We mould and assemble toys for a large toy company that reopens our price every year. It wants a remote-controlled tarantula for children of six and over: a lifelike black spider with eight moving legs, fangs and lit eyes, and a hand-held controller with a matching nature theme. Children will chase friends and pets with it over hard indoor floors. Thick carpet and outdoor use are excluded.

A six-year-old must manage it with two commands, go and turn. Up to three sets must play in one room without answering each other. Children will pick the spider up by a leg, drive it into walls and hold its wheels still, and none of that may break or overheat it.

The toy company sells AAA cells (IEC R03) beside its toys, so both units must run on them. Parents change the cells at home; everything else is closed for life.

We are a plastics moulder with hand-assembly benches. Our tools take two side cores at most, and every soldered joint is made by hand, so joints cost us dearly.

| Target or limit | Value |
|---|---|
| Volume | 200,000 sets a year |
| Cost ex works, without cells and box | 6.00 USD a set at most |
| Spider, over the legs | 250 long, 270 wide, 85 mm high at most |
| Controller | 110 x 80 x 40 mm at most |
| Mass of both units with cells | 300 g at most |
| Speed on a hard floor, fresh cells | 0.3 m/s at least |
| Space to turn round in | a 450 mm circle |
| Control distance indoors | 8 m |
| Running time on one set of cells | 30 min at least |
| Strength | the spider can be lifted and swung by any one leg |
| Safety | EN 71, EN IEC 62115 |

## Design

**What the floor and the child ask**

I allow 180 g for the spider and 85 g for the controller, with cells. The spider then weighs 1.8 N. Swinging it by a leg doubles that, so every leg must take 4 N at its toe.

**1. The legs perform and the wheels travel**

A true walker at 0.3 m/s and 5.5 steps a second needs 55 mm of stride. Each leg would then need a fore-and-aft swing as well as a lift, and its joints would carry the toy. Instead the spider rolls on four half-hidden wheels and its legs flap clear of the floor, so a leg needs one pivot and lifts only itself.

**2. One motor drives and steers**

Two motors, one for each side, would steer well. They add a second 17 g motor, a second transistor bridge and more hand-soldered joints, which work against the 6.00 USD limit.

So the front wheels sit in a turret that turns 90° between two stops. Only the left wheel is driven; the right one runs free, so neither tyre skids in a swivel. When the motor reverses, the driven tyre runs the turret round to its other stop and then pulls the head sideways.

For a tyre pull F, gear reaction gives F x 6.5 x 24/14 = 11.1F mm and the wheel's offset adds 11.8F. Even 2F rubbing on the 17.4 mm flange at a friction of 0.3 drags with only 10.4F.

The spider pivots about the middle of its rear axle line, 69.5 mm behind the turret. The front toes reach 196 mm from there, so it needs a 392 mm circle. The price is that it turns one way only and cannot back out of a corner.

**3. Three cells in each unit**

Tired cells give about 0.9 V each. Two would leave 1.8 V, and the command receiver needs 2.5 V; three leave 2.7 V. That is only 0.2 V to spare, so the dip as the motor starts must be worked out and buffered on the board. A fourth adds 11.5 g to each unit and exceeds the motor's 4.5 V. Both units share one cell-bay layout, with the same contacts and springs.

**4. From 11,000 rpm to a 13 mm tyre**

A size 130 motor lies flat over the cells, which keeps the body low. Its 10-tooth pinion drives a 26-tooth crown gear, then 10 into 32 and 16 into 64. That is 33.3 to 1 at an upright main shaft on the turret's axis. A 24-tooth crown drives the 14-tooth axle pinion, making 19.4 to 1 in all.

- Speed: 11,000 / 60 / 19.4 x π x 0.013 m = 0.39 m/s.
- Torque at the main shaft: 0.7 mN m x 33.3 x 0.88³ = 15.9 mN m. At the axle it is 15.9 x 14/24 x 0.88 = 8.2 mN m, or 1.25 N at the tyre, before the legs take their share.
- At stall the tyre would pull about 6.6 N. That exceeds the spider's whole weight, so at a wall the tyre slips first.

If the train itself is held, a chip on the spider's board stops the motor after 1 s above 0.7 A, and a resettable 0.75 A fuse backs it.

Acetal and PA6 gears alternate, so no gear runs on its own material. Shafts are 2 mm steel and run in greased plain holes with 0.15 mm of clearance; at these loads ball bearings would only add cost.

**5. A tilted ring works eight legs**

Eight cranks would need eight links. Instead each leg has a tail under the 64-tooth gear, where a tilted ring presses the tails down in turn. Its 2.7 mm lift, 15.5 mm inside the pivots, rocks each leg through 10°. Weight brings the leg back, so there are no return springs.

At 330 rpm (34.6 rad/s) the ring falls away at 1.35/15.5 x 34.6² = 104 rad/s². A uniform bar 102 mm long falls at 1.5 x 9.81/0.102 = 144 rad/s². The raised knee takes roughly a tenth off that. The margin is thin: a sticky pivot would make a leg lag, and so would the motor's unloaded 13,000 rpm when the wheels are off the floor. So the lift must come down to 2.3 mm or less (1.15/15.5 x 40.9² = 124 rad/s²).

With about 4 g a leg, the tails press on the ring with some 1 N in all. At a friction of 0.2 and 13 mm radius that costs 2.6 mN m of the 15.9.

**6. A neck made to be picked up by**

The weakest section is the neck through the shell. One 4.4 mm high and 4.2 wide would be too weak. Sideways on the front leg it would see 4 N x 106 mm / 12.9 mm³ = 33 MPa, against about 40 for ABS. A slanting pull bends the neck both ways, and at 45° it would give 300/12.9 + 300/13.6 = 45 MPa.

So the neck is 5.5 mm square. The sideways pull then gives 424 / 27.7 = 15 MPa, and the slanting one 2 x 300 x 6 / 5.5³ = 22 MPa. Behind the pivot the tail narrows to 4.2 mm to clear the screw bosses. Outside the shell the neck flares into a 3.7 mm end wall and continues as a rib in the thigh. A hard knock on a toe can still pass 40 MPa, so knocks against a wall remain to be tested.

**7. The seam holds the legs**

The shells part at the height of the leg pivots. Each leg's pegs lie in half-round seats and closing the shells traps them, so eight legs need no fasteners. The edges of the gaps that the legs pass through stop their swing. Behind the thorax the seam rises at 15°. Walls are 1.5 mm for the mass limit.

**8. Commands by light, received in the tail**

Radio works in every direction but costs more in parts and approvals. Infrared needs a receiver module and two emitters, and a three-place switch offers three channels. The spider has no selector: its chip takes the channel of the first command it hears after switching on, and keeps it until it is switched off. Several spiders are therefore switched on one after another, each with its own controller on a channel of its own, while the other controllers rest. One switched on in mid-play may take a neighbour's channel, and must then be switched off and on again. The receiver looks out of an 8.5 mm window in the tail, because the child usually stands behind. From the front it depends on light reflected off the room.

**9. Doors a parent can open and a child cannot**

Each door hooks in at one end and has one screw at the other. The screw's 1.6 mm neck runs free in a 1.85 mm hole that its 2.2 mm thread cannot slip through, so it stays with the door. The spider's door fills the belly between the rear wheels, leaving the shell no room for pins on their inner sides; the door therefore carries them.

**How it is made at 200,000 a year**

- Shells, legs, palps, doors, turret and buttons: moulded ABS, drafted for a straight pull. The upper shell needs two side cores, for fangs and window; the spider's door needs two for its wheel bosses.
- Gears and wheels: moulded acetal or PA6. Tyres: TPE, stretched over a ring on the rim.
- Eye lens: clear polystyrene.
- Pins and shafts: steel wire, headed where needed, knurled and nickel plated.
- Contacts: stamped steel, the same two shapes in both units. Cell springs: coiled spring steel.
- Boards: FR4 in both units. Their chips with programs, fuses and transistors are not in the model yet.
- Bought: motor, switches, lamps, receiver module, screws and cells.

**Assembly, wires and service**

1. Fit contacts, gear pins and power switch in the lower shell.
2. Press the turret's crown on the main shaft, add the turret and drop both in. Add the middle gear.
3. Press the cam gear down to the shaft's collar while an anvil bears the shaft's lower end. Add crown gear, motor and cover.
4. Lay the axle in the turret and cement its cap on.
5. Screw in the board and solder its leads. A wall keeps the plus lead off the crown gear.
6. Hook in the legs and set the palps on their posts. Cement the eye lens with its lamps into the upper shell, and close the shells with seven screws. The eye leads are long enough to lay the shells side by side.
7. Load the cells and fit the door with its wheels.
8. Build the controller round its board, and close it with four screws.

Only the cells are meant to be changed. The cross-head screws that close both units can still be undone, so they need plugs or one-way heads. The cemented cap keeps the axle and its wheels in for good.

**Check against the brief**

- Volume: not shown yet. Moulded, stamped and headed parts suit it; tool and bench capacity to be worked out.
- Cost: not costed; parts, tools and bench time must be priced before release. One motor, infrared, shared contacts and trapped legs serve it.
- Spider: met, about 218 x 240 x 76 mm.
- Controller: met, about 100 x 73 x 33 mm, with emitters and buttons. It is shaped and textured as a rock, to suit the nature theme.
- Mass: met by estimate, 265 g.
- Speed: 0.39 m/s by calculation, but not yet shown on cells. The limit needs 8,600 rpm, to be checked with the voltage lost in cells, fuse and transistors. Grip is to be tested, since one lightly loaded tyre does all the pulling.
- Turning: met, 392 mm.
- Control distance: to be tested, above all from the front.
- Running time: to be tested. At 0.5 A, 30 minutes takes 0.25 Ah.
- Lifting by a leg: to be tested. By calculation the neck sees 15 MPa in a level sideways pull and 22 in a slanting one, against about 40 for ABS; pegs, seats and stops are not calculated, and must be before release.
- Walls and held wheels: open. The force of a knock on a toe, and gear teeth and press fits at stall, must be worked out; motor heat under repeated stalls is to be tested.
- Two commands: one button each for go and turn; to be tried by six-year-olds.
- Closed for life: not met yet; the screws that close both units need plugs or one-way heads.
- Three sets in one room: to be tested, above all with three controllers sending at once, and with a spider switched on in mid-play. The hand-held unit has a three-place channel switch, and the spider's chip learns its channel after switching on.
- EN 71 and EN IEC 62115: to be tested. The captive screws and motor cut-out are meant for them.

design.py (build123d, millimetres) builds the pieces and their assembly, and ends with product, the parts list, where each made piece names the folder of its shop programs. Its other words: bodies: what moves as one, the first standing still; joins: how the copies of a body hold; joints: a tree, each at 0 in the pose drawn; holds_by: the pair that keeps a setting, or hand, or load; stops: copies that meet at the end of a range; couples: gears, screws, belts and cables; followers: pushed along until they touch; rolls: how it runs on the floor; cables: drawn only; order: each copy with the way it comes from, and how far; show: about six seconds of the product at work; set: formed after fitting; along: threaded on before the wire is fixed; beside: lies by the product; pushed: stays until it is moved on; yearly: how many are made in a year; spec: the ratings, loads, sizes and flows of such a product; drives: what moves each axis. Part 1 of 3:

FILE: design.py
"""Infrared remote-controlled tarantula with its handset. The turret's axis is the origin; the head points to -y."""

import functools
import math
import random
from bisect import bisect
from itertools import accumulate

from build123d import *


WALL = 1.5
RIB = 1.2
DRAFT = 0.7
PLAY = 0.2  # of a running fit

# Tapping screws, sizes
SCREW_D, SCREW_L, HEAD_D, HEAD_H = 2.2, 6.5, 4.2, 1.8
PILOT_D, CLEAR_D, BOSS_D, WELL_D, TUBE_D = 1.7, 2.4, 4.4, 4.7, 7
# A door's screw stays with it (EN IEC 62115): its thread cuts once through the door's narrow hole, in which its neck then runs free
DOOR_SCREW_L, SCREW_PITCH, SCREW_NECK, CAPTIVE_D = 8, 0.8, (1.6, 2.2), 1.85

# Body
BELLY = 10
SEAM = 21  # where the shells meet: level round the thorax, rising along the abdomen
SEAM_KNEE, SEAM_RISE = 30, 15
SKIRT = 3  # how far each half's form runs past the seam
BODY = [  # y, half width, back, belly, fullness above, fullness below, depth of the dent along the back
    (-32, 4, 20, 22, 2.2, 2.6, 0),
    (-31, 12, 31, 15, 2.2, 2.8, 0),
    (-28.5, 18, 40.5, 11.5, 2.2, 3.2, 0),
    (-25, 22.5, 47.5, 10.2, 2.2, 3.6, 0),
    (-18.5, 27.5, 54, BELLY, 2.2, 4, 0.2),
    (-10, 31, 58.5, BELLY, 2.25, 4.2, 1.2),
    (2, 32.5, 61.5, BELLY, 2.3, 4.2, 2.4),
    (13, 31.5, 61, BELLY, 2.35, 4.2, 2),
    (23, 28, 57.5, BELLY, 2.35, 4.2, 0.6),
    (29, 25, 53.5, BELLY, 2.35, 4.2, 0),
    (32.5, 24, 51, BELLY, 2.35, 4.2, 0),
    (36, 25.5, 53.5, BELLY, 2.35, 3.8, 0),
    (44, 30.5, 62, BELLY, 2.4, 3.1, 0),
    (55, 35.5, 70.5, BELLY, 2.5, 2.4, 0),
    (70, 38.5, 76, BELLY, 2.6, 2.2, 0),
    (83, 37, 75.5, 11, 2.65, 2.5, 0),
    (94, 31, 71, 15, 2.6, 2.7, 0),
    (102, 21.5, 63, 23, 2.5, 2.5, 0),
    (106.5, 12, 53, 32.5, 2.3, 2.3, 0),
    (108, 4, 41, 43, 2.2, 2.2, 0),
]
SHELL_SCREWS = [(side * x, y) for x, y in ((24, 1.7), (19.5, 32.5), (21.5, 87.5)) for side in (1, -1)]
SHELL_JOINTS = [z for z in (31.5, 19.5, 52.5) for side in (1, -1)]  # the bosses meet so high that a pin can core the upper ones to the skin
SPIGOT, SCREW_FLOOR, TUBE_DRAFT = 1.2, 1.6, 0.5  # an upper boss ends in a recess of the lower one
SHELL_BOSSES = [(*at, joint) for at, joint in zip(SHELL_SCREWS, SHELL_JOINTS)]
RIM_PINS = [(side * x, y) for x, y in ((31.2, 51), (35.7, 75), (22, 99)) for side in (1, -1)]
RIM_PIN_D, RIM_BOSS_D = 1.4, 3.6  # pins that locate the halves, sizes
FURROWS, FURROW_DEEP = 100, 0.2  # the hair grain of the back
BELLY_FURROWS, BELLY_DEEP, STROKE_L, FAN = 64, 0.25, 16, 0.4  # that of the belly
BARE_HIGH, BARE_PATCHES = 2, [(-31, -19, 41, 55), (-1, 9, 38, 52)]  # smooth: the flat under the thorax, the switch's pad and the door's type field
SLIDE_PATCHES = [(12, 19, 63, 76), (-19, -12, 63, 76)]  # and where slides form the wheel pins' bosses
WINDOW, WINDOW_Z = 8.5, 50  # for the infrared receiver, in the tail
LENS_Y, LENS_TILT = 103.6, 15  # its lens stands in the window and looks up a little; the window frees all of its 45 degrees each way
SENSOR_BODY, LENS_R, LENS_UP, SENSOR_RIB = (6, 3, 7), 2.2, 0.7, (96.5, 99.5)  # a rib behind it takes a poke

# Fangs and eyes
FANG_X, FANG_ROOT = 7.3, -15
FANG = [(19, -42.5, 5.2), (21, -43, 5.7), (27, -44, 6.7), (34, -43, 7.1), (40, -40, 6.9), (45, -35, 5.7), (47.5, -30, 3.7), (48.5, -25.5, 1.5)]  # z, front, half width
FANG_ROOM = [(18, -41.4, 4.3), (30, -40.9, 4.1), (37, -39.3, 3.9), (42, -35.5, 3.6), (45, -30.5, 2.6), (46.3, -25, 1)]
FANG_WIDEST = 34  # up to here a slide forms the fangs
TIP = [(12, -38.6, 0.7, -36.8), (12.7, -39.9, 2, -35.2), (15, -41.3, 3.7, -32), (18, -42.2, 4.8, -26), (21, -42.8, 5.5, -22), (23, -43, 5.8, -20)]  # z, front, half width, back
TIP_ROOM = [(14.5, -38.8, 1, -35.8), (16, -39.8, 2.3, -33), (19, -40.8, 3.4, -25), (24, -41.4, 4.2, -16)]
FANG_WEB = [(-20, 19), (-39.5, 19), (-40.3, 27), (-39.3, 34), (-36, 40), (-30, 44), (-20, 45)]
FANG_THROAT = [(-18, 17), (-36.9, 17), (-36.6, 35.5), (-34.8, 38.8), (-29.5, 42.3), (-18, 43)]  # cores the web
FANG_SCREW_Y, FANG_PILOT_END = -35.5, 37
EYE_X, EYE_Y, EYE_Z, EYE_D = 6, -20, 51.3, 4.2
EYE_SEAT, EYE_PLATE = 47, 42.5  # the clear holder of the two lamps, sizes

# Legs: they rock on pegs between ribs. A tilted ring under the cam gear presses their tails down in turn, and their weight keeps them on it
PIVOT_R, RIB_R = 28.5, 25.6
PEG_D, PEG_L, HUMP_D = 2.5, 8.7, 6
NECK_W, NECK_H, TANG_W, SLOT_W = 5.5, 5.5, 4.2, 6.1  # behind the pivot the neck narrows to the tail, which clears the screw bosses
TAIL = [(0, 0, NECK_H), (-4.5, 0, 4.2), (-9.5, 1.5, 3.6), (-16.8, 2.2, 2.2), (-17.2, 2.2, 1.2)]  # x from the pivot, height of the middle, depth
TAIL_R, TIP_W, NUB_R = 13, 3, 1.2  # where its nub rides on the cam
SWING, DROOP = 12, 1  # degrees from the cam's lowest up and down to the stops
LEG_WALL, LEG_SKIRT, ROOT_FLAT = 1.45, 0.62, 2.6  # a flat under each root
ROOT_WALL, ROOT_FLARE, KEEL_W, KEEL_L = 3.7, 5, 1.4, 16  # the neck flares into a thick end wall, and runs on as a rib in the thigh
RING_PITCH, RING_HIGH = 1.8, 0.1
LEGS = {  # bearing from straight ahead; x, y, z and radius at root, knee, shin, ankle, heel and toe
    "front": (54, [(32, -23, SEAM, 5.3), (54, -38, 53, 5.7), (71.5, -77, 41.5, 5.6), (75.5, -95, 25.5, 4.4), (76.5, -100, 23, 5.1), (77, -106, 22, 4.3)]),
    "second": (79, [(38, -7.5, SEAM, 5.1), (55.5, -6, 47.5, 5.2), (84, -14, 35.5, 5.1), (94.5, -18.5, 18, 4.2), (99.5, -19.5, 14.5, 4.9), (106, -20.5, 13.5, 4)]),
    "third": (109, [(38, 13, SEAM, 5.1), (61, 19.5, 45, 5.2), (89.5, 30, 30, 5.1), (103.5, 37.5, 15, 4.2), (109, 39.5, 13.5, 4.9), (116, 42, 13.5, 4)]),
    "hind": (133, [(31.5, 29.5, SEAM, 5.1), (49.5, 52, 46.5, 5.1), (69.5, 72, 39, 4.9), (80, 80, 20.5, 4.1), (83.5, 84.5, 15.5, 4.7), (88, 90.5, 14, 3.9)]),
}
PALP = (34, [(22, -33, SEAM, 4.4), (22, -44, 38, 4.6), (22, -76, 18, 3.7), (22, -80.5, 17, 4.8), (22, -86, 17, 4.3)])
PALP_TAB_W, PALP_TAB_H, PALP_BOSS_D, PALP_POST_D = 7, 4, 5.2, 3.6

# Gear train, 33.3 to 1 at the main shaft and 19.4 to 1 at the wheels
MODULE, PRESSURE, BACKLASH, TURRET_BACKLASH = 0.5, 20, 0.1, 0.2
PINION_TEETH, PINION_SHIFT, CROWN_TEETH, WHEEL_TEETH, MIDDLE_TEETH, CAM_TEETH, TURRET_TEETH, AXLE_TEETH = 10, 0.3, 26, 32, 16, 64, 24, 14
RATIO = CROWN_TEETH / PINION_TEETH * WHEEL_TEETH / PINION_TEETH * CAM_TEETH / MIDDLE_TEETH
SHAFT_D, RUN_D, PIN_POINT = 2, 2.15, 0.25  # the shafts run greased in plain holes
PRESS_D, SEAT_D = 1.94, 1.97  # for a knurled shaft in acetal or nylon, and in ABS
PIN_ANGLE, MOTOR_ANGLE = 20, 22
MIDDLE_AT = Vector(0, MODULE * (CAM_TEETH + MIDDLE_TEETH) / 2)
CROWN_AT = MIDDLE_AT + Vector(0, MODULE * (PINION_TEETH + WHEEL_TEETH) / 2).rotate(Axis.Z, PIN_ANGLE)
GEAR_FLOOR, PIN_Z, PIN_L = 18.8, 13, 23  # heights within the gearbox
WHEEL_Z, CAM_Z, CROWN_Z = (19.3, 21.8), (26.5, 29.5), 30.5
MIDDLE_TOP, CROWN_TOP, GEAR_WAIST = 30.5, 32.5, 25
CROWN_R, END_FLOAT = 7.7, 0.05
FENCE_GAP, FENCE_HALF, FENCE_ANGLE = 0.45, 2.3, 135  # a wall between the crown gear and the plus lead
# The cam's face is a plane: at 330 rpm it slows a rising leg by 105 rad/s2 at most, and the leg's weight gives 125 or more
CAM_FACE, CAM_RING, CAM_LIFT = 25.5, (11.6, 14), 2.7
CAM_SLOPE = CAM_LIFT / 2 / TAIL_R
MAIN_SHAFT_Z, MAIN_SHAFT_L = 10.5, 35
COLLAR_D, COLLAR_Z = 3, (15.75, 18.55)  # the turret swivels on it, and both gears are pressed up to it
SETTLE = 0.1  # the spider's weight takes up the play of turret and axle, so the turret's crown stands this much higher
MOTOR_Z, MOTOR_GAP, PINION_L, PINION_Z = 35, 13.5, 5.5, 3.2
MOTOR_D, MOTOR_FLATS, MOTOR_L, MOTOR_CAP, MOTOR_TABS, MOTOR_SHAFT_L, MOTOR_BOSS, MOTOR_BOSS_H = 20.1, 15.1, 25, 5, 3, 9.4, 6.1, 1.6  # size 130
MOTOR_REAR_D, MOTOR_REAR_H = 10, 2
MOTOR_PLAN = Pos(CROWN_AT) * Rot(0, 0, -MOTOR_ANGLE) * Pos(0, MOTOR_GAP)
COVER_R, COVER_HALF, COVER_RIM, COVER_STEP, COVER_TOP = 18.6, 13.5, 26, 38, MOTOR_Z + MOTOR_FLATS / 2 + WALL
COVER_RAMP, COVER_NOTCH, COVER_END = (14, 21), (34.5, 38.5), (55, 66)
COVER_SCREWS, COVER_POST = [(0, -21), (-12.1, 23.6), (9.5, 30), (-9, 59.5)], 34

# Turret and wheels. Only the left wheel is driven, and the right one runs free, so that no tyre skids in a swivel.
# A pull F at that tyre swings the turret with F x (11.1 mm of gear reaction + 11.8 mm of offset); its greased ring drags with F x 25 mm x friction.
TURRET_R, TURRET_RIM, TURRET_TOP, TURRET_HUB = 16.2, 8.6, 17.4, 18.5
FLANGE_R, FLANGE_Z, LUG_R, LUG_W, LUG_TOP, LUG_ANGLE, TURN = 17.4, 12.3, 19.6, 3, 14.8, 135, 90
CHEEK_X, CAP_PEG_Y, CAP_PEG_D, CAP_R = (7.7, 9), 10.2, 2.2, 13.3  # cheeks and pegs
TYRE_D, TYRE_W, RIM_D, TRACK = 13, 3.8, 9, 23.6
AXLE_L = TRACK + TYRE_W
TYRE_BORE, RIM_BEAD = 8.75, 0.3  # the tyre is stretched over a ring on the rim
AXLE_Z, AXLE_PINION_X = TYRE_D / 2, (3.9, 7.4)
REAR_D, REAR_W, REAR_X, REAR_Y = 19, 2.8, 21.6, 69.5
WHEEL_PIN_L, PIN_HEAD = 9, (3.6, 0.8)

# Cell bay for three AAA cells (IEC R03), the same in spider and handset
CELL_D, CELL_L, CELL_PITCH = 10.3, 44.3, 11
STRIP, SPRING_D, SPRING_WIRE, SPRING_FITTED, SPRING_FREE = 0.3, 4.2, 0.4, 4.1, 7.7  # a spring bears within the smallest flat of the minus pole (IEC 60086-2)
DIMPLE_D, DIMPLE_H = 2, 0.6  # reaches the shortest plus pole past the bay's lips, and centres a spring
BAY_X, BAY_Y, BAY_ROOF = 1.5 * CELL_PITCH, (CELL_L + SPRING_FITTED + DIMPLE_H) / 2 + STRIP, 5.5
BAY_SIDE, PLATE_LOW, PLATE_CORNER, TAG_X, TAG_W, TAG_L = 2.3, 3.2, 0.6, 13.2, 2.8, 3.6
BAY = Pos(0, 63.5, MOTOR_Z - MOTOR_FLATS / 2 - WALL - BAY_ROOF)
DOOR_HALF, DOOR_Y, DOOR_SCREW_Y, DOOR_LUG_R, DOOR_WALL = 17.5, (37.8, 93), 33.8, 3.4, 1.4
DOOR_TAB_X, DOOR_TAB_W, DOOR_TAB_Z = 7, 4.5, 17.7
NAIL_Y, NAIL_R = 31.5, 5.2  # the recess where a nail lifts the door's lug
DOOR_HOOK, DOOR_RIBS, DOOR_BOSS_X = 1.2, (-12, 8), 13  # hooks and ribs

# Power switch and receiver board
SWITCH_AT, SWITCH_SCREWS, SWITCH_TRAVEL = Vector(-22.6, 47.5, 22), 15, 3
SWITCH_BODY, SWITCH_PLATE, LEVER, LEVER_L = (5.8, 10.5, 5), 0.5, 3, 4
CAP_SIZE, CAP_SOCKET = (5.4, 6, 9.5), 3
CAP_LIP, CAP_LIP_Z = 1.5, -2.6  # keeps the cap inside the belly
VOLTS, BOARD_T, BOARD_CORNER = 4.5, 1.6, 1
RECEIVER_AT, RECEIVER_SIZE = Vector(4.5, 86.5, 37), (23, 26)
RECEIVER_SCREW, RECEIVER_PEG, SENSOR_AT = (8, -9.5), (-8.5, -1), (-4.5, 10.5)
RECEIVER_PADS = {"plus": (-9.5, -11), "minus": (9.5, -4), "motor a": (-2, -11), "motor b": (2, -11), "eye plus": (-9.5, 6.5), "eye minus": (-9.5, 3.5)}
LEAD_HOLE, LEG_HOLE, TACT_HOLE, PEG_HOLE = 0.9, 1.3, 1, 2.1
LED_D, LED_FLANGE, LED_H, LEAD, LEAD_PITCH = 3, 3.8, 5.2, 0.5, 2.54

# Handset, in its own frame: x to the right, y from the horns up to the emitters, z out of its face
HANDSET = Pos(133, -62, 0) * Rot(0, 0, -6) * Rot(90, 0, 0)
HAND_OUTLINE = [(0, 70.5), (13, 69), (24, 64.8), (34, 58.3), (42, 49.5), (47.3, 38), (49.7, 26), (49, 16), (45.5, 8.5), (39, 2.6), (33, 0), (27, 1.6), (21.5, 6.3), (14, 11), (6.5, 13), (0, 13.4)]
HAND_FRONT, HAND_BACK = (14, 5, 11), (17, 5, 7)  # depth, edge radius at the horns, edge radius at the top
HAND_SCREWS = [(side * x, y) for x, y in ((16.5, 60), (36, 12)) for side in (1, -1)]
HAND_BAY = Pos(0, 37, -10) * Rot(0, 0, 90)
HAND_DOOR_Y, HAND_DOOR_SCREW_Y = (-25.7, 29.5), -29.7
BUTTONS = {
    "forward": ((-19.5, 36), [(-22, 50), (-11.5, 47), (-9.5, 34.5), (-15.5, 23), (-30, 23.5), (-28, 46)]),
    "turn": ((19.5, 36), [(18, 49.5), (27.5, 47), (30.5, 37.5), (28, 27.5), (14.5, 22.5), (10, 25), (8.5, 39.5), (13, 47.5)]),
}
BUTTON_PROUD, BUTTON_BEVEL, BUTTON_FLANGE, BUTTON_TRAVEL = 1.6, (1.8, 0.8), 0.9, 0.25
TACT_W, TACT_H, TACT_BODY, TACT_BUTTON, TACT_PINS = 6, 5, 3.5, 3.5, (6.5, 4.5)
CHANNEL_Y, CHANNEL_WINDOW, CHANNEL_TRAVEL, SLIDER_SIZE, SHUTTER_Z = 50.5, (10, 5.2), 4, (5.4, 4.6, 5.6), 2.7
CHANNEL_BODY, CHANNEL_LEVER, CHANNEL_PINS, CHANNEL_LEGS = (10.6, 4.4, 4.5), (2, 1.5, 4), (-3, -1, 1, 3), (-5.1, 5.1)
LAMP_X, LAMP_Y, LAMP_Z = 5.9, 57.5, 9.6
EMITTER_X, EMITTER_Y, EMITTER_PIN_Y, EMITTER_Z = 5.3, 67.5, 62.5, 0
SENDER = [(26, 26), (26, 53), (11.5, 53), (11.5, 65), (-11.5, 65), (-11.5, 53), (-26, 53), (-26, 26)]
SENDER_Z, SENDER_SCREW, SENDER_PEGS, SENDER_RESTS = 1, (0, 37), [(-20, 29), (20, 29)], [(-20, 45), (20, 45)]
SENDER_PADS = {"plus": (14, 28.5), "minus": (-15, 50.5)}
LABELS = {1: [(7, 32), (-7, 32), (-11, 20), (11, 20)], -1: [(8, 37), (-21, 37), (-21, 21.5), (8, 21.5)]}  # smooth panels on the front and on the door
CRACKS = {  # each runs on over the edge to the seam
    1: [[(32, 33), (37, 33.5), (41, 36), (45, 37)], [(23, 17), (27, 13), (30, 8), (31.5, 3)], [(20, 54), (23, 58), (25, 61)], [(-32, 44), (-35.5, 47.5), (-38, 50)], [(-14, 57), (-17, 61), (-18, 64.5)], [(-33, 22), (-39, 19), (-46.5, 18)], [(-0.5, 18.5), (-1.5, 15.5)]],
    -1: [[(2.5, 44.5), (9, 54.5), (11, 66)], [(-12.5, 39), (-13.5, 48), (-17.5, 54), (-22, 58), (-24, 61.5)], [(-21, 42.5), (-26, 52), (-31, 57)], [(38, 40), (45, 37)], [(28, 9), (31.5, 3)], [(-39, 21), (-46.5, 18)]],
}
CRACK_R, CRACK_DEEP = 0.9, 0.35
PIT_PITCH, PIT_SIZE, PIT_DEEP = 3.9, (2.4, 0.9), 0.25  # the rock texture


# Plain features

def post(x, y, root, end, d, draft=DRAFT):
    """A round post or cored hole, d across at its end and wider toward its root."""
    return Solid.make_cone(d / 2 + abs(end - root) * math.tan(math.radians(draft)), d / 2, abs(end - root), Plane((x, y, root), z_dir=(0, 0, end - root)))


def bar(x0, x1, y0, y1, root, end, draft=DRAFT):
    """A rib or pocket, of that size at its end and wider toward its root."""
    grow, way = abs(end - root) * math.tan(math.radians(draft)), 1 if end > root else -1
    wide, deep = abs(x1 - x0) + 2 * grow, abs(y1 - y0) + 2 * grow
    wedge = Solid.make_wedge(wide, abs(end - root), deep, grow, grow, wide - grow, deep - grow)
    return Pos((x0 + x1) / 2, (y0 + y1) / 2, root) * Rot(90 * way, 0, 0) * Pos(-wide / 2, 0, -deep / 2) * wedge


def rod(start, end, d, d_end=None):
    way = Vector(end) - Vector(start)
    plane = Plane(start, z_dir=way)
    return Solid.make_cone(d / 2, d_end / 2, way.length, plane) if d_end else Solid.make_cylinder(d / 2, way.length, plane)


def across(profile, half):
    """A side profile (y, z), drawn out to both sides."""
    return Solid.extrude(Face(Wire.make_polygon([(-half, y, z) for y, z in profile])), (2 * half, 0, 0))


def pilot(x, y, mouth, end):
    """A cored hole for a tapping screw, true to size where the thread grips."""
    way = math.copysign(1, end - mouth)
    return post(x, y, mouth - way, end, PILOT_D - 2 * (abs(end - mouth) - 3) * math.tan(math.radians(DRAFT)))


def screw_well(x, y, outside, joint):
    """The way of a screw from below: room for its head, its clearance hole, and the recess for the boss that it goes into."""
    return [post(x, y, outside, joint - SCREW_FLOOR, WELL_D, TUBE_DRAFT), post(x, y, joint - SCREW_FLOOR - 1, joint + 0.1, CLEAR_D, 0.01), post(x, y, joint + SPIGOT + 0.2, joint, BOSS_D + PLAY, 5)]


# Sculpted forms

def eased(rows, count):
    """Rows at even steps, on curves that pass through the given ones and never overshoot them."""
    steps = [math.hypot(b[0] - a[0], max(abs(v - u) for u, v in zip(a[1:4], b[1:4]))) for a, b in zip(rows, rows[1:])]
    rates = [[(v - u) / h for u, v in zip(a, b)] for a, b, h in zip(rows, rows[1:], steps)]
    slopes = [rates[0], *([2 * p * q / (p + q) if p * q > 0 else 0 for p, q in zip(a, b)] for a, b in zip(rates, rates[1:])), rates[-1]]
    run, out = [0, *accumulate(steps)], []
    for i in range(count):
        k = min(bisect(run, s := run[-1] * i / (count - 1)), len(steps)) - 1
        t, h = (s - run[k]) / steps[k], steps[k]
        out.append([(1 + 2 * t) * (1 - t) ** 2 * a + t * (1 - t) ** 2 * h * p + t * t * (3 - 2 * t) * b + t * t * (t - 1) * h * q for a, b, p, q in zip(rows[k], rows[k + 1], slopes[k], slopes[k + 1])])
    return out


def spaced(points, count):
    """So many points at even steps along a polyline."""
    run = [0, *accumulate(math.dist(a, b) for a, b in zip(points, points[1:]))]
    spots = [(min(bisect(run, s := run[-1] * i / (count - 1)), len(run) - 1) - 1, s) for i in range(count)]
    return [tuple(a + (b - a) * (s - run[k]) / (run[k + 1] - run[k]) for a, b in zip(points[k], points[k + 1])) for k, s in spots]


def row_at(rows, place):
    k = min(max(bisect(rows, place, key=lambda r: r[0]), 1), len(rows) - 1)
    t = min(max((place - rows[k - 1][0]) / (rows[k][0] - rows[k - 1][0]), 0), 1)
    return [a + (b - a) * t for a, b in zip(rows[k - 1], rows[k])]


def arch(points):
    """A section: a curve through the points, closed by a straight line."""
    return Wire([Edge.make_spline([Vector(p) for p in points], parameters=list(range(len(points)))), Edge.make_line(points[-1], points[0])])


def vault(sections, walls=0):
    """A solid under one smooth face through rows of points, closed by a ruled floor and two flat ends; with walls, the outermost points span ruled sides."""
    rails = [Wire([Edge.make_spline([Vector(p) for p in rail], parameters=list(range(len(rail))))]) for rail in zip(*sections)]
    faces = [Shell.make_loft(rails[walls:len(rails) - walls]).face()]
    faces += [Shell.make_loft(pair, ruled=True).face() for pair in ([rails[-1], rails[0]], *[rails[:2], rails[-2:]] * walls)]
    rims = Wire.combine([e for f in faces for e in f.edges().sort_by(SortBy.LENGTH)[:2]], 1e-4)
    return Solid(Shell([*faces, *map(Face, rims)])).fix()


def oval(turn, power):
    return tuple(math.copysign(abs(v) ** (2 / power), v) for v in (math.cos(turn), math.sin(turn)))


def seam(y):
    return SEAM + max(y - SEAM_KNEE, 0) * math.tan(math.radians(SEAM_RISE))


@functools.cache
def under_seam():
    return across([(-150, -60), (200, -60), (200, seam(200)), (SEAM_KNEE, SEAM), (-150, SEAM)], 120)


@functools.cache
def body_lines():
    return eased(BODY, 600)


def body_section(y, side, inset=0):
    """The outline of the body above (1) or below (-1) the seam at y, so far inside its skin."""
    row = row_at(body_lines(), y)
    near = [(r, math.sqrt(max(inset**2 - (r[0] - y) ** 2, 0))) for r in (row, *body_lines()) if abs(r[0] - y) <= inset + 1e-6]
    half, base = min(r[1] - d for r, d in near), seam(y) - side * SKIRT
    high, power = (min(r[2] - d for r, d in near) - base, row[4]) if side > 0 else (max(r[3] + d for r, d in near) - base, row[5])
    line = [(half * u, high * v) for u, v in (oval(math.pi * k / 200, power) for k in range(201))]
    return [(x, y, base + z - row[6] * (side > 0) * math.exp(-((x / 7) ** 2))) for x, z in line]


def ceiling(x, y, d):
    """How high a hole of that diameter can be cored before it meets the inside of the back."""
    heights = [row_at([(u, z) for u, _, z in body_section(y + b, 1, WALL)[::-1]], abs(x) + a)[1] for a, b in ((d / 2, 0), (0, d / 2), (0, -d / 2))]
    return min(heights)


@functools.cache
def hull(side, inset=0):
    nose, tail = BODY[0][0], BODY[-1][0]
    places = [y + inset * (1 - 2 * (y - nose) / (tail - nose)) for y, *_ in eased(BODY, 56)]
    return Solid.make_loft([arch(spaced(body_section(y, side, inset), 23)) for y in places])


def hairy_back():
    """The body's back with its hair grain: fine uneven furrows that run from the spine down both flanks, and fade at the seam."""
    dice, sections = random.Random(2), []
    for k, (y, *_) in enumerate(eased(BODY, 2 * FURROWS + 1)):
        line = spaced(body_section(y, 1), 23)
        normals = [Vector(b[2] - a[2], 0, a[0] - b[0]).normalized() for a, b in zip([line[0], *line], [*line[1:], line[-1]])]
        phase = dice.uniform(0, math.tau)
        depths = [k % 2 * FURROW_DEEP * (0.75 + 0.25 * math.sin(phase + 6 * t)) * (1 - t**6) for t in (j / 11 for j in range(-11, 12))]
        sections.append([Vector(p) - normal * deep for p, normal, deep in zip(line, normals, depths)])
    return vault(sections)


def nick(at, normal, along, long, wide, deep):
    """A cutter for a short round-bottomed mark in a surface."""
    small, large = wide**2 / (8 * deep) + deep / 2, long**2 / (8 * deep) + deep / 2
    half = math.degrees(math.acos(1 - (deep + 0.25) / large))
    plane = Plane(at + normal * (large - deep), x_dir=-normal, z_dir=normal.cross(along))
    return plane * (Rot(0, 0, -half) * Solid.make_torus(large - small, small, major_angle=2 * half))


def bare(x, y, z):
    """Whether the belly is smooth there; the flat under the thorax reaches out a little between the legs."""
    flat = y < DOOR_Y[0] and z < BELLY + BARE_HIGH * (1 + 0.4 * math.cos(13 * math.atan2(x, y)))
    return flat or z > seam(y) - 1.5 or any(x0 < x < x1 and y0 < y < y1 for x0, x1, y0, y1 in (*BARE_PATCHES, *SLIDE_PATCHES))


@functools.cache
def hairy_belly():
    """The belly with its hair grain: short wavy furrows, close together, that fan back from the waist."""
    dice, sections = random.Random(3), []
    phases = [dice.uniform(0, math.tau) for _ in range(2 * BELLY_FURROWS + 1)]
    for y, half, *_ in eased(BODY, 76):
        line = [(k / 200 - 1, *p) for k, p in enumerate(spaced(body_section(y, -1), 401))]
        fan, section = FAN * min(max((y - DOOR_Y[0]) / 30 - 0.4, -0.4), 1), []
        for k, phase in enumerate(phases):
            t = k / BELLY_FURROWS - 1
            _, x, _, z = row_at(line, t + (1 - t * t) * (fan * t + 0.006 * math.sin(y / 2.5 + 14 * t)))
            stroke = min(1.2 * (1 + math.sin(phase + math.tau * y / STROKE_L)), 1)
            section.append((x, y, z + k % 2 * BELLY_DEEP * stroke * min(half / 25, 1) * (not bare(x, y, z))))
        sections.append(arch(section))
    return Solid.make_loft(sections)


def tongue(rows, x):
    """A fang, or the room in it, through level sections (z, front, half width) that run back into the head."""
    sections = []
    for z, front, half in eased(rows, 16):
        nose = [(half * math.cos(t), front + 1.15 * half * (1 - math.sin(t))) for t in (math.pi * k / 24 for k in range(25))]
        side = [(half + 0.04 * (FANG_ROOT - nose[0][1]) * f, nose[0][1] + (FANG_ROOT - nose[0][1]) * f) for f in (1, 0.62, 0.32, 0.12)]
        sections.append(arch([(x + u, y, z) for u, y in (*side, *nose[::3], *((-u, y) for u, y in side[::-1]))]))
    return Solid.make_loft(sections)


def fang_tip(rows, x):
    """The point of a fang, or the room in it, through level sections (z, front, half width, back)."""
    sections = []
    for z, front, half, back in eased(rows, 12):
        waist = front + min(1.15 * half, (back - front) / 2)
        ring = [Vector(x + half * math.sin(t), waist + math.cos(t) * (back - waist if math.cos(t) > 0 else waist - front), z) for t in (math.pi * k / 8 for k in range(16))]
        sections.append(Wire([Edge.make_spline(ring, periodic=True, parameters=list(range(17)))]))
    return Solid.make_loft(sections)


def pivot(bearing, side=1):
    """A limb's own frame: on its pivot, x pointing out of the body."""
    return Rot(0, 0, side * bearing - 90) * Pos(PIVOT_R, 0, SEAM)


def limb_frame(limb, side):
    """The level plane at a limb's root, with x toward its toe, and its joints in that plane's coordinates."""
    points = [(Plane(pivot(limb[0], side)).to_local_coords(Vector(side * x, y, z)), r) for x, y, z, r in limb[1]]
    root, toe = points[0][0], points[-1][0]
    frame = Plane(root, x_dir=(toe.X - root.X, toe.Y - root.Y, 0), z_dir=(0, 0, 1))
    return frame, [(*frame.to_local_coords(p), r) for p, r in points]


def limb_line(joints):
    """A limb's middle line with its joints rounded: along, across, height, radius."""
    line = [joints[0]]
    for a, b, c in zip(joints, joints[1:], joints[2:]):
        ends = [[v + (u - v) * min(8 / math.dist(e[:3], b[:3]), 0.48) for u, v in zip(e, b)] for e in (a, c)]
        line += [tuple((1 - t) ** 2 * p + 2 * t * (1 - t) * q + t * t * r for p, q, r in zip(ends[0], b, ends[1])) for t in (k / 16 for k in range(17))]
    return spaced([*line, joints[-1]], 700)


def limb_skin(limb, side):
    """The ringed outside of a leg or palp; its foot is smooth."""
    frame, joints = limb_frame(limb, side)
    line = limb_line(joints)
    rows = [(s, *p) for s, p in zip(accumulate([0, *(math.dist(a[::2], b[::2]) for a, b in zip(line, line[1:]))]), line)]
    length, cap = rows[-1][0], [(math.cos(t), math.sin(t)) for t in map(math.radians, range(12, 90, 13))]
    count = round(2 * length / RING_PITCH)
    stations = [*((0, -c, s, 0) for c, s in cap), *((length * k / count, 0, 1, (-1) ** k) for k in range(count + 1)), *((length, c, s, 0) for c, s in cap[::-1])]
    turns, sections = [math.radians(a) for a in (-20, -10, 0, 22, 45, 68, 90, 112, 135, 158, 180, 190, 200)], []
    for s, past, full, ring in stations:
        (_, u, _, mid, r), before, after = row_at(rows, s), row_at(rows, s - 1.5), row_at(rows, s + 1.5)
        tilt = math.atan2(after[3] - before[3], after[1] - before[1])
        ring *= RING_HIGH * (s > 1 and u < joints[-3][0])
        outline = [((r * full + ring * max(math.sin(t), 0)) * math.cos(t), (r * full + ring * math.sin(t)) * math.sin(t) if math.sin(t) > 0 else r * full * LEG_SKIRT * math.sin(t) / -math.sin(turns[0])) for t in turns]
        upright = [(u + past * r * math.cos(tilt) - up * math.sin(tilt), v, mid + past * r * math.sin(tilt) + up * math.cos(tilt)) for v, up in outline]
        sections.append([(x, v + row_at(line, x)[1], z) for x, v, z in upright])
    return frame.location * vault(sections)


def limb_groove(limb, side, inset=LEG_WALL, deep=10):
    """The open groove under a leg or palp, through upright sections."""
    frame, joints = limb_frame(limb, side)
    line, sections = [(*p[:3], p[3] - inset) for p in limb_line(joints)], []
    (u0, _, _, r0), (u1, _, _, r1), cap = line[0], line[-1], [math.cos(math.radians(t)) for t in range(18, 90, 18)]
    for u in (*(u0 - r0 * c for c in cap), *(p[0] for p in spaced(line, round(u1 / 1.5))), *(u1 + r1 * c for c in cap[::-1])):
        (_, aside, mid, _), near = row_at(line, u), [(p[2], math.sqrt(p[3] ** 2 - (p[0] - u) ** 2)) for p in line if abs(p[0] - u) < p[3]]
        half, high, flare = max(r for _, r in near), max(z + r for z, r in near) - mid, 0.008 * (min(u - u0, 0) + max(u - u1, 0))
        half = min(half, row_at(line, u)[3])
        edge = [(half + 0.025 * deep, -deep), *((half * math.cos(t), high * math.sin(t)) for t in map(math.radians, (0, 24, 46, 68)))]
        sections.append([(u - flare * z, aside + v, mid + z) for v, z in (*edge, (0, high), *((-v, z) for v, z in edge[::-1]))])
    return frame.location * vault(sections, walls=1)


def root_flat(root):
    """What is taken off under a limb's root, where its wall would run out to a feather edge."""
    return bar(root - 5, root + 8, -10, 10, -10, -ROOT_FLAT)


def limb_hollow(limb, side):
    """A limb's groove, less the end wall and the rib that carry its root."""
    frame, joints = limb_frame(limb, side)
    root, knee, radius = frame.origin, frame.from_local_coords(joints[1][:3]), joints[0][3]
    thigh = Plane(root, x_dir=(knee.X - root.X, knee.Y - root.Y, 0), z_dir=(0, 0, 1)).location
    rise = KEEL_L * knee.Z / math.hypot(knee.X - root.X, knee.Y - root.Y) + 1.5 * radius
    side_view = Rot(0, 0, -90) * across([(-radius, -4), (1, -4), (KEEL_L, rise), (-radius, rise)], KEEL_W)
    keel = bar(-radius - 1, KEEL_L + 1, -KEEL_W / 2, KEEL_W / 2, rise + 1, -5, 0.5) & side_view
    wall = Pos(root) * bar(-10, ROOT_WALL - radius, -10, 10, 20, -12, 0.5)
    return limb_groove(limb, side).cut(wall).cut(thigh * keel)


def leg_lift(name):
    """The angle by which the cam holds a leg up while its crest points forward."""
    slope = CAM_SLOPE * math.cos(math.radians(LEGS[name][0]))
    x, z = PIVOT_R - TAIL_R, CAM_FACE - SEAM - NUB_R
    room = CAM_FACE - CAM_LIFT / 2 - SEAM - slope * PIVOT_R - NUB_R * math.hypot(1, CAM_SLOPE) - 0.02
    return math.degrees(math.atan2(z, x) - math.atan(slope) - math.asin(room / math.hypot(x, z) / math.hypot(1, slope)))


def make_leg(name, side):
    limb = LEGS[name]
    root, radius = limb_frame(limb, side)[0].origin.X, limb[1][0][3]
    with BuildPart() as tang:
        with BuildSketch(Plane.XZ):
            spine = [(root - radius + 1, 0, NECK_H), *TAIL]
            Polygon(*((x, z + deep / 2) for x, z, deep in spine), *((x, z - deep / 2) for x, z, deep in spine[::-1]), align=None)
            Circle(HUMP_D / 2)
        extrude(amount=NECK_W / 2, both=True)
        with BuildSketch():  # the neck narrows to the tail, and the tail toward its tip
            for way in (1, -1):
                Polygon((-HUMP_D / 2, way * NECK_W / 2), (TAIL[1][0], way * TANG_W / 2), (TAIL[2][0], way * TANG_W / 2), (TAIL[-1][0], way * TIP_W / 2), (TAIL[-1][0], way * NECK_W), align=None)
        extrude(amount=5, both=True, mode=Mode.SUBTRACT)
        with BuildSketch(Plane.YZ.offset(root - radius - 0.4)):
            Rectangle(NECK_W, NECK_H)
        extrude(amount=radius, taper=-ROOT_FLARE)
        with Locations((TAIL_R - PIVOT_R, 0, CAM_FACE - SEAM - NUB_R)):
            Sphere(NUB_R, rotation=(90, 0, 0))
        Cylinder(PEG_D / 2, PEG_L, rotation=(90, 0, 0))
    with BuildPart() as leg:
        add(tang.part, rotation=(0, -leg_lift(name), 0))
        add(limb_skin(limb, side))
        add([limb_hollow(limb, side), root_flat(root)], mode=Mode.SUBTRACT)
    return leg.part


def make_palp(side):
    root = limb_frame(PALP, side)[0].origin.X
    with BuildPart() as palp:
        with BuildSketch():
            with Locations(((root - 1) / 2, 0)):
                Rectangle(root - 1, PALP_TAB_W)
            Circle(PALP_TAB_W / 2)
            Circle((PEG_D + PLAY / 2) / 2, mode=Mode.SUBTRACT)
        extrude(amount=PALP_TAB_H / 2, both=True)
        add(limb_skin(PALP, side))
        add([limb_hollow(PALP, side), root_flat(root)], mode=Mode.SUBTRACT)
    return palp.part


def make_left_front_leg():
    return make_leg("front", 1)


def make_right_front_leg():
    return make_leg("front", -1)


def make_left_second_leg():
    return make_leg("second", 1)


def make_right_second_leg():
    return make_leg("second", -1)


def make_left_third_leg():
    return make_leg("third", 1)


def make_right_third_leg():
    return make_leg("third", -1)


def make_left_hind_leg():
    return make_leg("hind", 1)


def make_right_hind_leg():
    return make_leg("hind", -1)


def make_left_palp():
    return make_palp(1)


def make_right_palp():
    return make_palp(-1)


# Cell bay: cells along y about the origin, open toward -z

def bay_box(low):
    return bar(-BAY_X - BAY_SIDE, BAY_X + BAY_SIDE, -BAY_Y - WALL, BAY_Y + WALL, -low, BAY_ROOF + WALL)


@functools.cache
def bay_pocket(low):
    """The room for the cells, less the lips that hold the contact plates and the ridges between the cells."""
    mouth, face = -PLATE_LOW, BAY_Y - STRIP - 0.02
    with BuildPart() as pocket:
        add(bar(-BAY_X, BAY_X, -BAY_Y, BAY_Y, -low, BAY_ROOF, 0.5))
        for end in (Location(), Rot(0, 0, 180)):
            lips = [bar(x0, x1, face - 1.05, face - 0.08, BAY_ROOF + 0.5, mouth, 0.5) for x0, x1 in ((-BAY_X - 1, 1.6 - BAY_X), (BAY_X - 1.6, BAY_X + 1), (CELL_PITCH / 2 - 1.7, CELL_PITCH / 2 + 1.7))]
            add([end * f for f in (*lips, bar(CELL_PITCH / 2 - 0.48, CELL_PITCH / 2 + 0.48, face - 0.5, BAY_Y + 1, BAY_ROOF + 0.5, mouth, 0.5))], mode=Mode.SUBTRACT)
        add([bar(x - 0.48, x + 0.48, -20, 20, BAY_ROOF + 0.5, 1.8, 10) for x in (-CELL_PITCH / 2, CELL_PITCH / 2)], mode=Mode.SUBTRACT)
    return pocket.part


def tag_holes():
    return [Rot(0, 0, turn) * bar(x - TAG_W / 2 - 0.2, x + TAG_W / 2 + 0.2, BAY_Y - 1.1, BAY_Y + 0.3, BAY_ROOF + WALL + 0.2, BAY_ROOF - 0.02) for turn in (0, 180) for x in (TAG_X, -TAG_X)]


def door_ribs(root):
    """Two ribs on a door, which cradle the cells in their bay."""
    cells = [rod((x, -BAY_Y, 0), (x, BAY_Y, 0), CELL_D + 0.3) for x in (-CELL_PITCH, 0, CELL_PITCH)]
    return [bar(-14, 14, y - 0.5, y + 0.5, root, 1.6 - CELL_D / 2).cut(*cells) for y in DOOR_RIBS]


END_PLATE = (CELL_PITCH - 1.2, [0], TAG_X - CELL_PITCH)  # width, where its cells lie, and its tag
BRIDGE_PLATE = (2 * CELL_PITCH - 1.2, [-CELL_PITCH / 2, CELL_PITCH / 2], CELL_PITCH / 2 - TAG_X)
PLATE_H = PLATE_LOW + BAY_ROOF
TAG_KNEE, TAG_BEND, TAG_EYE = BAY_ROOF + WALL - STRIP, STRIP, 1.5


def dimples(cells, face):
    """The bosses that are pressed into a plate, on its front or its back face."""
    return [Pos(x, 0, face) * Solid.make_cone(DIMPLE_D / 2 + DIMPLE_H, DIMPLE_D / 2, DIMPLE_H) for x in cells]


def make_contact(width, cells, tag_x):
    """A contact plate with a boss for each cell; its tag passes through the bay's roof and is bent over it."""
    with BuildPart() as plate:
        with BuildSketch(), Locations((0, BAY_ROOF - PLATE_H / 2)):
            RectangleRounded(width, PLATE_H, PLATE_CORNER)
        extrude(amount=STRIP)
        with BuildSketch(Plane.YZ.offset(tag_x)) as tag:
            over = TAG_KNEE + TAG_BEND
            Polygon((0, 0), (over, 0), (over, -TAG_L), (over + STRIP, -TAG_L), (over + STRIP, STRIP), (0, STRIP), align=None)
            fillet(tag.vertices().sort_by_distance((over, 0, 0))[0], TAG_BEND)
            fillet(tag.vertices().sort_by_distance((over + STRIP, STRIP, 0))[0], TAG_BEND + STRIP)
        extrude(amount=TAG_W / 2, both=True)
        add(dimples(cells, STRIP))
        add(dimples(cells, 0), mode=Mode.SUBTRACT)
        add(rod((tag_x, BAY_ROOF + 1, TAG_EYE - TAG_L), (tag_x, BAY_ROOF + 3, TAG_EYE - TAG_L), TAG_EYE), mode=Mode.SUBTRACT)  # for a lead
    return plate.part


def make_end_contact():
    return make_contact(*END_PLATE)


def make_bridge_contact():
    return make_contact(*BRIDGE_PLATE)


def make_cell_spring():
    with BuildPart() as spring:
        with BuildSketch():
            Circle(SPRING_D / 2)
            Circle(SPRING_D / 2 - SPRING_WIRE, mode=Mode.SUBTRACT)
        extrude(amount=SPRING_FITTED)
    return spring.part


def make_cell():
    with BuildPart() as cell:
        Cylinder(CELL_D / 2, CELL_L - 1.2, align=(Align.CENTER, Align.CENTER, Align.MIN))
        chamfer(cell.edges().filter_by(GeomType.CIRCLE), 0.4)
        Cylinder(1.85, CELL_L, align=(Align.CENTER, Align.CENTER, Align.MIN))
    return cell.part


def plate_places(bay, x):
    return [bay * Rot(0, 0, turn) * Pos(x, BAY_Y, 0) * Rot(90, 0, 0) for turn in (180, 0)]


def cell_places(bay, start):
    """The three cells' axes from their minus ends, so far from the contact plate; the middle one lies the other way round."""
    return [bay * Rot(0, 0, turn) * Pos(x, BAY_Y - STRIP - start, 0) * Rot(90, 0, 0) for x, turn in ((-CELL_PITCH, 0), (0, 180), (CELL_PITCH, 0))]


# The spider's shells

PIVOTS = [pivot(bearing, side) for bearing, _ in LEGS.values() for side in (1, -1)]
PALP_PIVOTS = [pivot(PALP[0], side) for side in (1, -1)]


def leg_ribs(root):
    return [place * bar(RIB_R - PIVOT_R, 10, way * (SLOT_W / 2 + 0.1), way * (SLOT_W / 2 + 0.1 + RIB), root - SEAM, 0, 0.5) for place in PIVOTS for way in (1, -1)]


def peg_seats():
    return [place * rod((0, -PEG_L / 2 - PLAY, 0), (0, PEG_L / 2 + PLAY, 0), PEG_D + PLAY) for place in PIVOTS]


def rim_slots(side, out=14):
    """The gaps in the rim for the legs and palps; the edges of a leg's gap stop its swing."""
    half = SLOT_W / 2
    gap = Solid.extrude(Face(Wire.make_polygon([(1.2, y, side * z) for y, z in ((-half, -4), (half, -4), (half - 0.1, NECK_H / 2), (0.1 - half, NECK_H / 2))])), (out, 0, 0))
    gap = Rot(0, -SWING if side > 0 else DROOP, 0) * gap
    tab = bar(PALP_BOSS_D / 2 + PLAY, out, -PALP_TAB_W / 2 - 0.1, PALP_TAB_W / 2 + 0.1, -side, side * (PALP_TAB_H / 2 + 0.05), 2)
    return [*(place * gap for place in PIVOTS), *(place * tab for place in PALP_PIVOTS)]


def tail_window(out=112):
    return Pos(0, 0, WINDOW_Z) * Rot(-90, 0, 0) * bar(-WINDOW / 2, WINDOW / 2, -WINDOW / 2, WINDOW / 2, out, SENSOR_RIB[1] + 2, 2)


def eye_holes():
    return [post(x, EYE_Y, EYE_Z + 6, EYE_SEAT - 0.5, EYE_D + 0.08) for x in (EYE_X, -EYE_X)]


def fang_rooms():
    return [*(tongue(FANG_ROOM, x) for x in (FANG_X - 0.2, 0.2 - FANG_X)), across(FANG_THROAT, 5.5)]


def eye_rim(x):
    """The ring round an eye, lying on the slope of the head."""
    return Solid.make_torus(EYE_D / 2 + 0.75, 0.85, Plane((x, EYE_Y, EYE_Z + 0.35), z_dir=(0.02 * x, -0.62, 0.78)))


@functools.cache
def upper_room():
    """The hollow of the upper shell, round its bosses and ribs."""
    with BuildPart() as room:
        add(hull(1, WALL))
        add(fang_rooms())
        add(leg_ribs(56), mode=Mode.SUBTRACT)
        add([post(x, y, SEAM - 2, joint + SPIGOT + 2 * PLAY, TUBE_D + 3 * PLAY) for x, y, joint in SHELL_BOSSES[:2]])  # room between the ribs for the lower bosses
        add([post(x, y, 72, joint - 3 * (joint < seam(y)), BOSS_D - 0.1, TUBE_DRAFT) for x, y, joint in SHELL_BOSSES], mode=Mode.SUBTRACT)
        add([bar(x, x * 1.7, y - 0.5, y + 0.5, 70, max(seam(y), joint) + 1.6, 0.5) for x, y, joint in SHELL_BOSSES[2:]], mode=Mode.SUBTRACT)  # ties to the wall
        add(post(0, FANG_SCREW_Y, 44, SEAM - 5, BOSS_D), mode=Mode.SUBTRACT)
        add(bar(-0.5, 0.5, *SENSOR_RIB, 72, WINDOW_Z, 0.5), mode=Mode.SUBTRACT)
        add([post(x, y, seam(y) + 25, seam(y) - 6, RIM_BOSS_D) for x, y in RIM_PINS], mode=Mode.SUBTRACT)
        add([place * post(0, 0, 30, PALP_TAB_H / 2 + 0.05, PALP_BOSS_D) for place in PALP_PIVOTS], mode=Mode.SUBTRACT)
        add([post(x, EYE_Y, 58, EYE_SEAT, EYE_D + 2.6) for x in (EYE_X, -EYE_X)], mode=Mode.SUBTRACT)
    return room.part


@functools.cache
def make_upper_shell():
    with BuildPart() as shell:
        add(hairy_back())
        add([tongue(FANG, x) for x in (FANG_X, -FANG_X)])
        add(across(FANG_WEB, 5))
        add([eye_rim(x) for x in (EYE_X, -EYE_X)])
        add(under_seam(), mode=Mode.SUBTRACT)
        add(upper_room(), mode=Mode.SUBTRACT)
        add([post(x, y, seam(y) + 1, joint, BOSS_D - 0.1) for x, y, joint in SHELL_BOSSES if joint < seam(y)])  # spigots under the seam
        add([pilot(x, y, joint, ceiling(x, y, PILOT_D - 0.3)) for x, y, joint in SHELL_BOSSES], mode=Mode.SUBTRACT)
        add(pilot(0, FANG_SCREW_Y, SEAM, FANG_PILOT_END), mode=Mode.SUBTRACT)
        add([post(x, y, seam(y) - 1, ceiling(x, y, 0.4), RIM_PIN_D, 0.5) for x, y in RIM_PINS], mode=Mode.SUBTRACT)
        add([post(x, y, SEAM, ceiling(x, y, PEG_D - 0.3), PEG_D - 0.2) for x, y, _ in (place.position for place in PALP_PIVOTS)], mode=Mode.SUBTRACT)
        add(peg_seats(), mode=Mode.SUBTRACT)
        add([*rim_slots(1), tail_window(), *eye_holes()], mode=Mode.SUBTRACT)
    return shell.part


def door_plan(gap):
    """The outline of the spider's battery door with its screw lug, so much larger all round."""
    with BuildSketch() as plan:
        with Locations((0, sum(DOOR_Y) / 2)):
            RectangleRounded(2 * (DOOR_HALF + gap), DOOR_Y[1] - DOOR_Y[0] + 2 * gap, 1 + gap)
        with Locations((0, DOOR_SCREW_Y + DOOR_LUG_R)):
            SlotCenterToCenter(2 * DOOR_LUG_R, 2 * (DOOR_LUG_R + gap), rotation=90)
    return plan.sketch.face()


def nail_room(wall):
    """The recess round the door's lug, or the pad that lies so far over it."""
    with BuildPart() as room:
        with BuildSketch(Plane.XY.offset(BELLY + DOOR_WALL + wall)), Locations((0, NAIL_Y + NAIL_R)):
            SlotCenterToCenter(2 * NAIL_R, 2 * (NAIL_R + 1.6 * wall), rotation=90)
        extrude(amount=-4, taper=-5)
    return room.part


@functools.cache
def belly_openings():
    """All that the lower shell is open for from below."""
    seat = Solid.extrude(door_plan(PLAY), (0, 0, 22)).cut(hull(-1, WALL))
    lug = [post(0, DOOR_SCREW_Y, 5, BELLY + 3, 2 * (DOOR_LUG_R + PLAY) + 0.1, 3), pilot(0, DOOR_SCREW_Y, BELLY + 3, GEAR_FLOOR + 1)]
    wells = [f for x, y, joint in SHELL_BOSSES for f in screw_well(x, y, 5, joint)[:2]]
    fang = [post(0, FANG_SCREW_Y, 5, SEAM - SCREW_FLOOR, WELL_D), post(0, FANG_SCREW_Y, 15, SEAM + 0.5, CLEAR_D, 0.01)]
    wheels = [bar(x - 2, x + 2, REAR_Y - REAR_D / 2 - 1.5, REAR_Y + REAR_D / 2 + 1.5, 5, 19) for x in (REAR_X, -REAR_X)]
    x, y, _ = SWITCH_AT
    wide, long = CAP_SIZE[0] / 2 + 2 * PLAY, (CAP_SIZE[1] + SWITCH_TRAVEL) / 2 + 2 * PLAY
    switch = bar(x - wide, x + wide, y - long, y + long, 5, 18)
    return [seat, *lug, nail_room(0), BAY * bay_pocket(14), *wells, *fang, *wheels, switch, post(0, 0, 5, FLANGE_Z, 2 * (TURRET_R + PLAY))]


def switch_screws():
    return [(SWITCH_AT.X, SWITCH_AT.Y + way * SWITCH_SCREWS / 2) for way in (1, -1)]


def board_posts():
    return [(RECEIVER_AT.X + x, RECEIVER_AT.Y + y) for x, y in (RECEIVER_SCREW, RECEIVER_PEG)]

@functools.cache
def lower_fittings():
    """The bosses, ribs and boxes that stand in the lower shell."""
    floor, roof = BELLY - 1, MOTOR_Z - MOTOR_FLATS / 2
    with BuildPart() as fittings:
        add(BAY * bay_box(12))
        add(leg_ribs(floor))
        add(post(0, 0, floor, FLANGE_Z - PLAY, 2 * FLANGE_R + 1.6))  # the ledge under the turret's flange
        add([post(x, y, floor, joint + SPIGOT, TUBE_D, TUBE_DRAFT) for x, y, joint in SHELL_BOSSES])
        add([bar(x, x * 1.1, y - 3.4, y + 3.4, floor, SEAM - PLAY, 0.5) for x, y in SHELL_SCREWS[:2]])  # webs to the legs' ribs
        add([post(x, y, floor if y < 50 else roof - 1, COVER_POST, BOSS_D) for x, y in COVER_SCREWS])
        add([post(at.X, at.Y, floor, top, BOSS_D) for at, top in ((MIDDLE_AT, WHEEL_Z[0] - END_FLOAT), (CROWN_AT, GEAR_FLOOR))])
        add(Pos(CROWN_AT) * Rot(0, 0, FENCE_ANGLE) * bar(CROWN_R + FENCE_GAP, CROWN_R + FENCE_GAP + 1, -FENCE_HALF, FENCE_HALF, floor, CROWN_TOP + 1, 0.5))
        add([post(0, DOOR_SCREW_Y, floor, GEAR_FLOOR - 0.3, BOSS_D + 1.6), post(0, DOOR_SCREW_Y, floor, BELLY + 3 + WALL, 2 * DOOR_LUG_R + 3), nail_room(WALL)])
        add([bar(-2.2, 2.2, DOOR_SCREW_Y, DOOR_Y[0], floor, GEAR_FLOOR - 0.4), post(CROWN_AT.X / 2, (CROWN_AT.Y + DOOR_SCREW_Y) / 2, floor, GEAR_FLOOR - 0.4, 4)])  # webs to its neighbours
        add([place * post(0, 0, floor - SEAM, -PALP_TAB_H / 2, PALP_POST_D) for place in PALP_PIVOTS])
        add([place * post(0, 0, -PALP_TAB_H / 2 - 0.5, PALP_TAB_H / 2 + 2, PEG_D - 0.15) for place in PALP_PIVOTS])
        add([post(x, y, floor, SWITCH_AT.Z, BOSS_D) for x, y in switch_screws()])
        add([bar(x, x + 4.5, y - 1.2, y + 1.2, floor, SWITCH_AT.Z - 0.5) for x, y in switch_screws()])
        add([post(x, y, roof - 1, RECEIVER_AT.Z, BOSS_D) for x, y in board_posts()[:1]])
        add([post(x, y, roof - 1, top, d) for x, y in board_posts()[1:] for top, d in ((RECEIVER_AT.Z, 3.4), (RECEIVER_AT.Z + 2.5, 1.9))])
        add([MOTOR_PLAN * bar(way * (MOTOR_D / 2 + 0.15), way * (MOTOR_D / 2 + 1.25), 3, 17, roof - 1, MOTOR_Z + 3, 0.5) for way in (1, -1)])  # the motor's cradle
        add([MOTOR_PLAN * bar(-6, 6, -1.3, -0.1, roof - 1, MOTOR_Z, 0.5), MOTOR_PLAN * bar(-4, 4, MOTOR_L + 0.1, MOTOR_L + 1.3, roof - 1, MOTOR_Z - MOTOR_REAR_D / 2 - PLAY, 0.5)])
        add(MOTOR_PLAN * rod((0, -3, MOTOR_Z), (0, 1, MOTOR_Z), MOTOR_BOSS + 0.1), mode=Mode.SUBTRACT)
        for turn, way in ((LUG_ANGLE, -1), (LUG_ANGLE + TURN, 1)):  # the turret's stops
            add(Rot(0, 0, turn) * bar(FLANGE_R + 0.5, LUG_R + 2.5, way * LUG_W / 2, way * (LUG_W / 2 + WALL), floor, LUG_TOP, 0.01))
        add(under_seam().cut(hull(-1, WALL / 2)), mode=Mode.SUBTRACT)
    return fittings.part


@functools.cache
def make_lower_shell():
    with BuildPart() as shell:
        add(hairy_belly())
        add([fang_tip(TIP, x) for x in (FANG_X, -FANG_X)])
        add(bar(-5, 5, FANG_SCREW_Y - 3.6, -28, SEAM + 1, SEAM - SCREW_FLOOR))
        add(post(0, 0, BELLY + 1, TURRET_RIM, 2 * TURRET_R + 4.5, 10))  # the ring round the turret
        add(under_seam(), mode=Mode.INTERSECT)
        with BuildPart(mode=Mode.SUBTRACT):
            add(hull(-1, WALL))
            add([fang_tip(TIP_ROOM, x) for x in (FANG_X + 0.2, -FANG_X - 0.2)])
            add(post(0, FANG_SCREW_Y, 12, SEAM + 5, TUBE_D + 0.4), mode=Mode.SUBTRACT)
            add([post(x, y, seam(y) - 22, seam(y) + 6, RIM_BOSS_D) for x, y in RIM_PINS], mode=Mode.SUBTRACT)
        add(lower_fittings())
        add([post(x, y, seam(y) - 1, seam(y) + 2.2, RIM_PIN_D) for x, y in RIM_PINS])
        add([screw_well(x, y, 5, joint)[2] for x, y, joint in SHELL_BOSSES], mode=Mode.SUBTRACT)
        add([pilot(x, y, COVER_POST, 22 if y < 50 else 27.6) for x, y in COVER_SCREWS], mode=Mode.SUBTRACT)
        add([pilot(x, y, SWITCH_AT.Z, SWITCH_AT.Z - SCREW_L) for x, y in switch_screws()], mode=Mode.SUBTRACT)
        add([pilot(x, y, RECEIVER_AT.Z, RECEIVER_AT.Z - 9) for x, y in board_posts()[:1]], mode=Mode.SUBTRACT)
        add([post(at.X, at.Y, GEAR_FLOOR + 1, PIN_Z, SEAT_D, 0.01) for at in (MIDDLE_AT, CROWN_AT)], mode=Mode.SUBTRACT)
        add([*peg_seats(), *rim_slots(-1), *(BAY * hole for hole in tag_holes())], mode=Mode.SUBTRACT)
        for opening in belly_openings():
            add(opening, mode=Mode.SUBTRACT)
    return shell.part


@functools.cache
def make_battery_door():
    axle, hub = REAR_D / 2, REAR_X - REAR_W / 2 - PLAY / 2
    with BuildPart() as door:
        add(hairy_belly())
        add(hull(-1, DOOR_WALL), mode=Mode.SUBTRACT)
        extrude(door_plan(0), 21, mode=Mode.INTERSECT)
        add(post(0, DOOR_SCREW_Y, BELLY + 0.5, BELLY + 3, 2 * DOOR_LUG_R - 0.2))
        with BuildPart():
            add([BAY * rib for rib in door_ribs(BELLY - BAY.position.Z)])
            add(hull(-1, DOOR_WALL / 2), mode=Mode.INTERSECT)
        for x in (DOOR_TAB_X, -DOOR_TAB_X):  # tabs that hook over the belly's edge
            end = DOOR_Y[1]
            add(Pos(x, 0, 0) * across([(end - 1.4, 14.8), (end, 15.4), (end, DOOR_TAB_Z), (end + DOOR_HOOK, DOOR_TAB_Z), (end + DOOR_HOOK, DOOR_TAB_Z + RIB), (end - 1.3, DOOR_TAB_Z + RIB)], DOOR_TAB_W / 2))
        for way in (1, -1):  # bosses for the rear wheels' pins, with their gussets
            add(rod((way * DOOR_BOSS_X, REAR_Y, axle), (way * hub, REAR_Y, axle), BOSS_D + 0.2, BOSS_D))
            add(Solid.extrude(Face(Wire.make_polygon([(way * x, REAR_Y - 0.6, z) for x, z in ((6, 10.5), (13.2, 7.8), (16.5, 7.8), (16.5, 12.4), (13, 11.8))])), (0, 1.2, 0)))
            add(rod((way * (hub - 6.4), REAR_Y, axle), (way * REAR_X, REAR_Y, axle), SEAT_D), mode=Mode.SUBTRACT)
        add([post(0, DOOR_SCREW_Y, 5, BELLY + HEAD_H, WELL_D), post(0, DOOR_SCREW_Y, 5, BELLY + 4, CAPTIVE_D, 0.01)], mode=Mode.SUBTRACT)
    return door.part


def make_eye_lens():
    with BuildPart() as lens:
        with BuildSketch(Plane.XY.offset(EYE_PLATE)):
            SlotCenterToCenter(2 * EYE_X, 7)
            with Locations((0, 3.5)):
                Circle(4.5)
        extrude(amount=WALL)
        for x in (EYE_X, -EYE_X):
            add([post(x, 0, EYE_PLATE + 1, EYE_SEAT, EYE_D + 1.2), post(x, 0, EYE_SEAT - 0.5, EYE_Z, EYE_D - 0.05, 0.5)])
            with Locations((x, 0, EYE_Z - 0.01)):
                Sphere(EYE_D / 2 - 0.04)
            add(post(x, 0, EYE_PLATE - 1, EYE_SEAT - 0.1, LED_D + 0.1, 0.5), mode=Mode.SUBTRACT)
    return lens.part
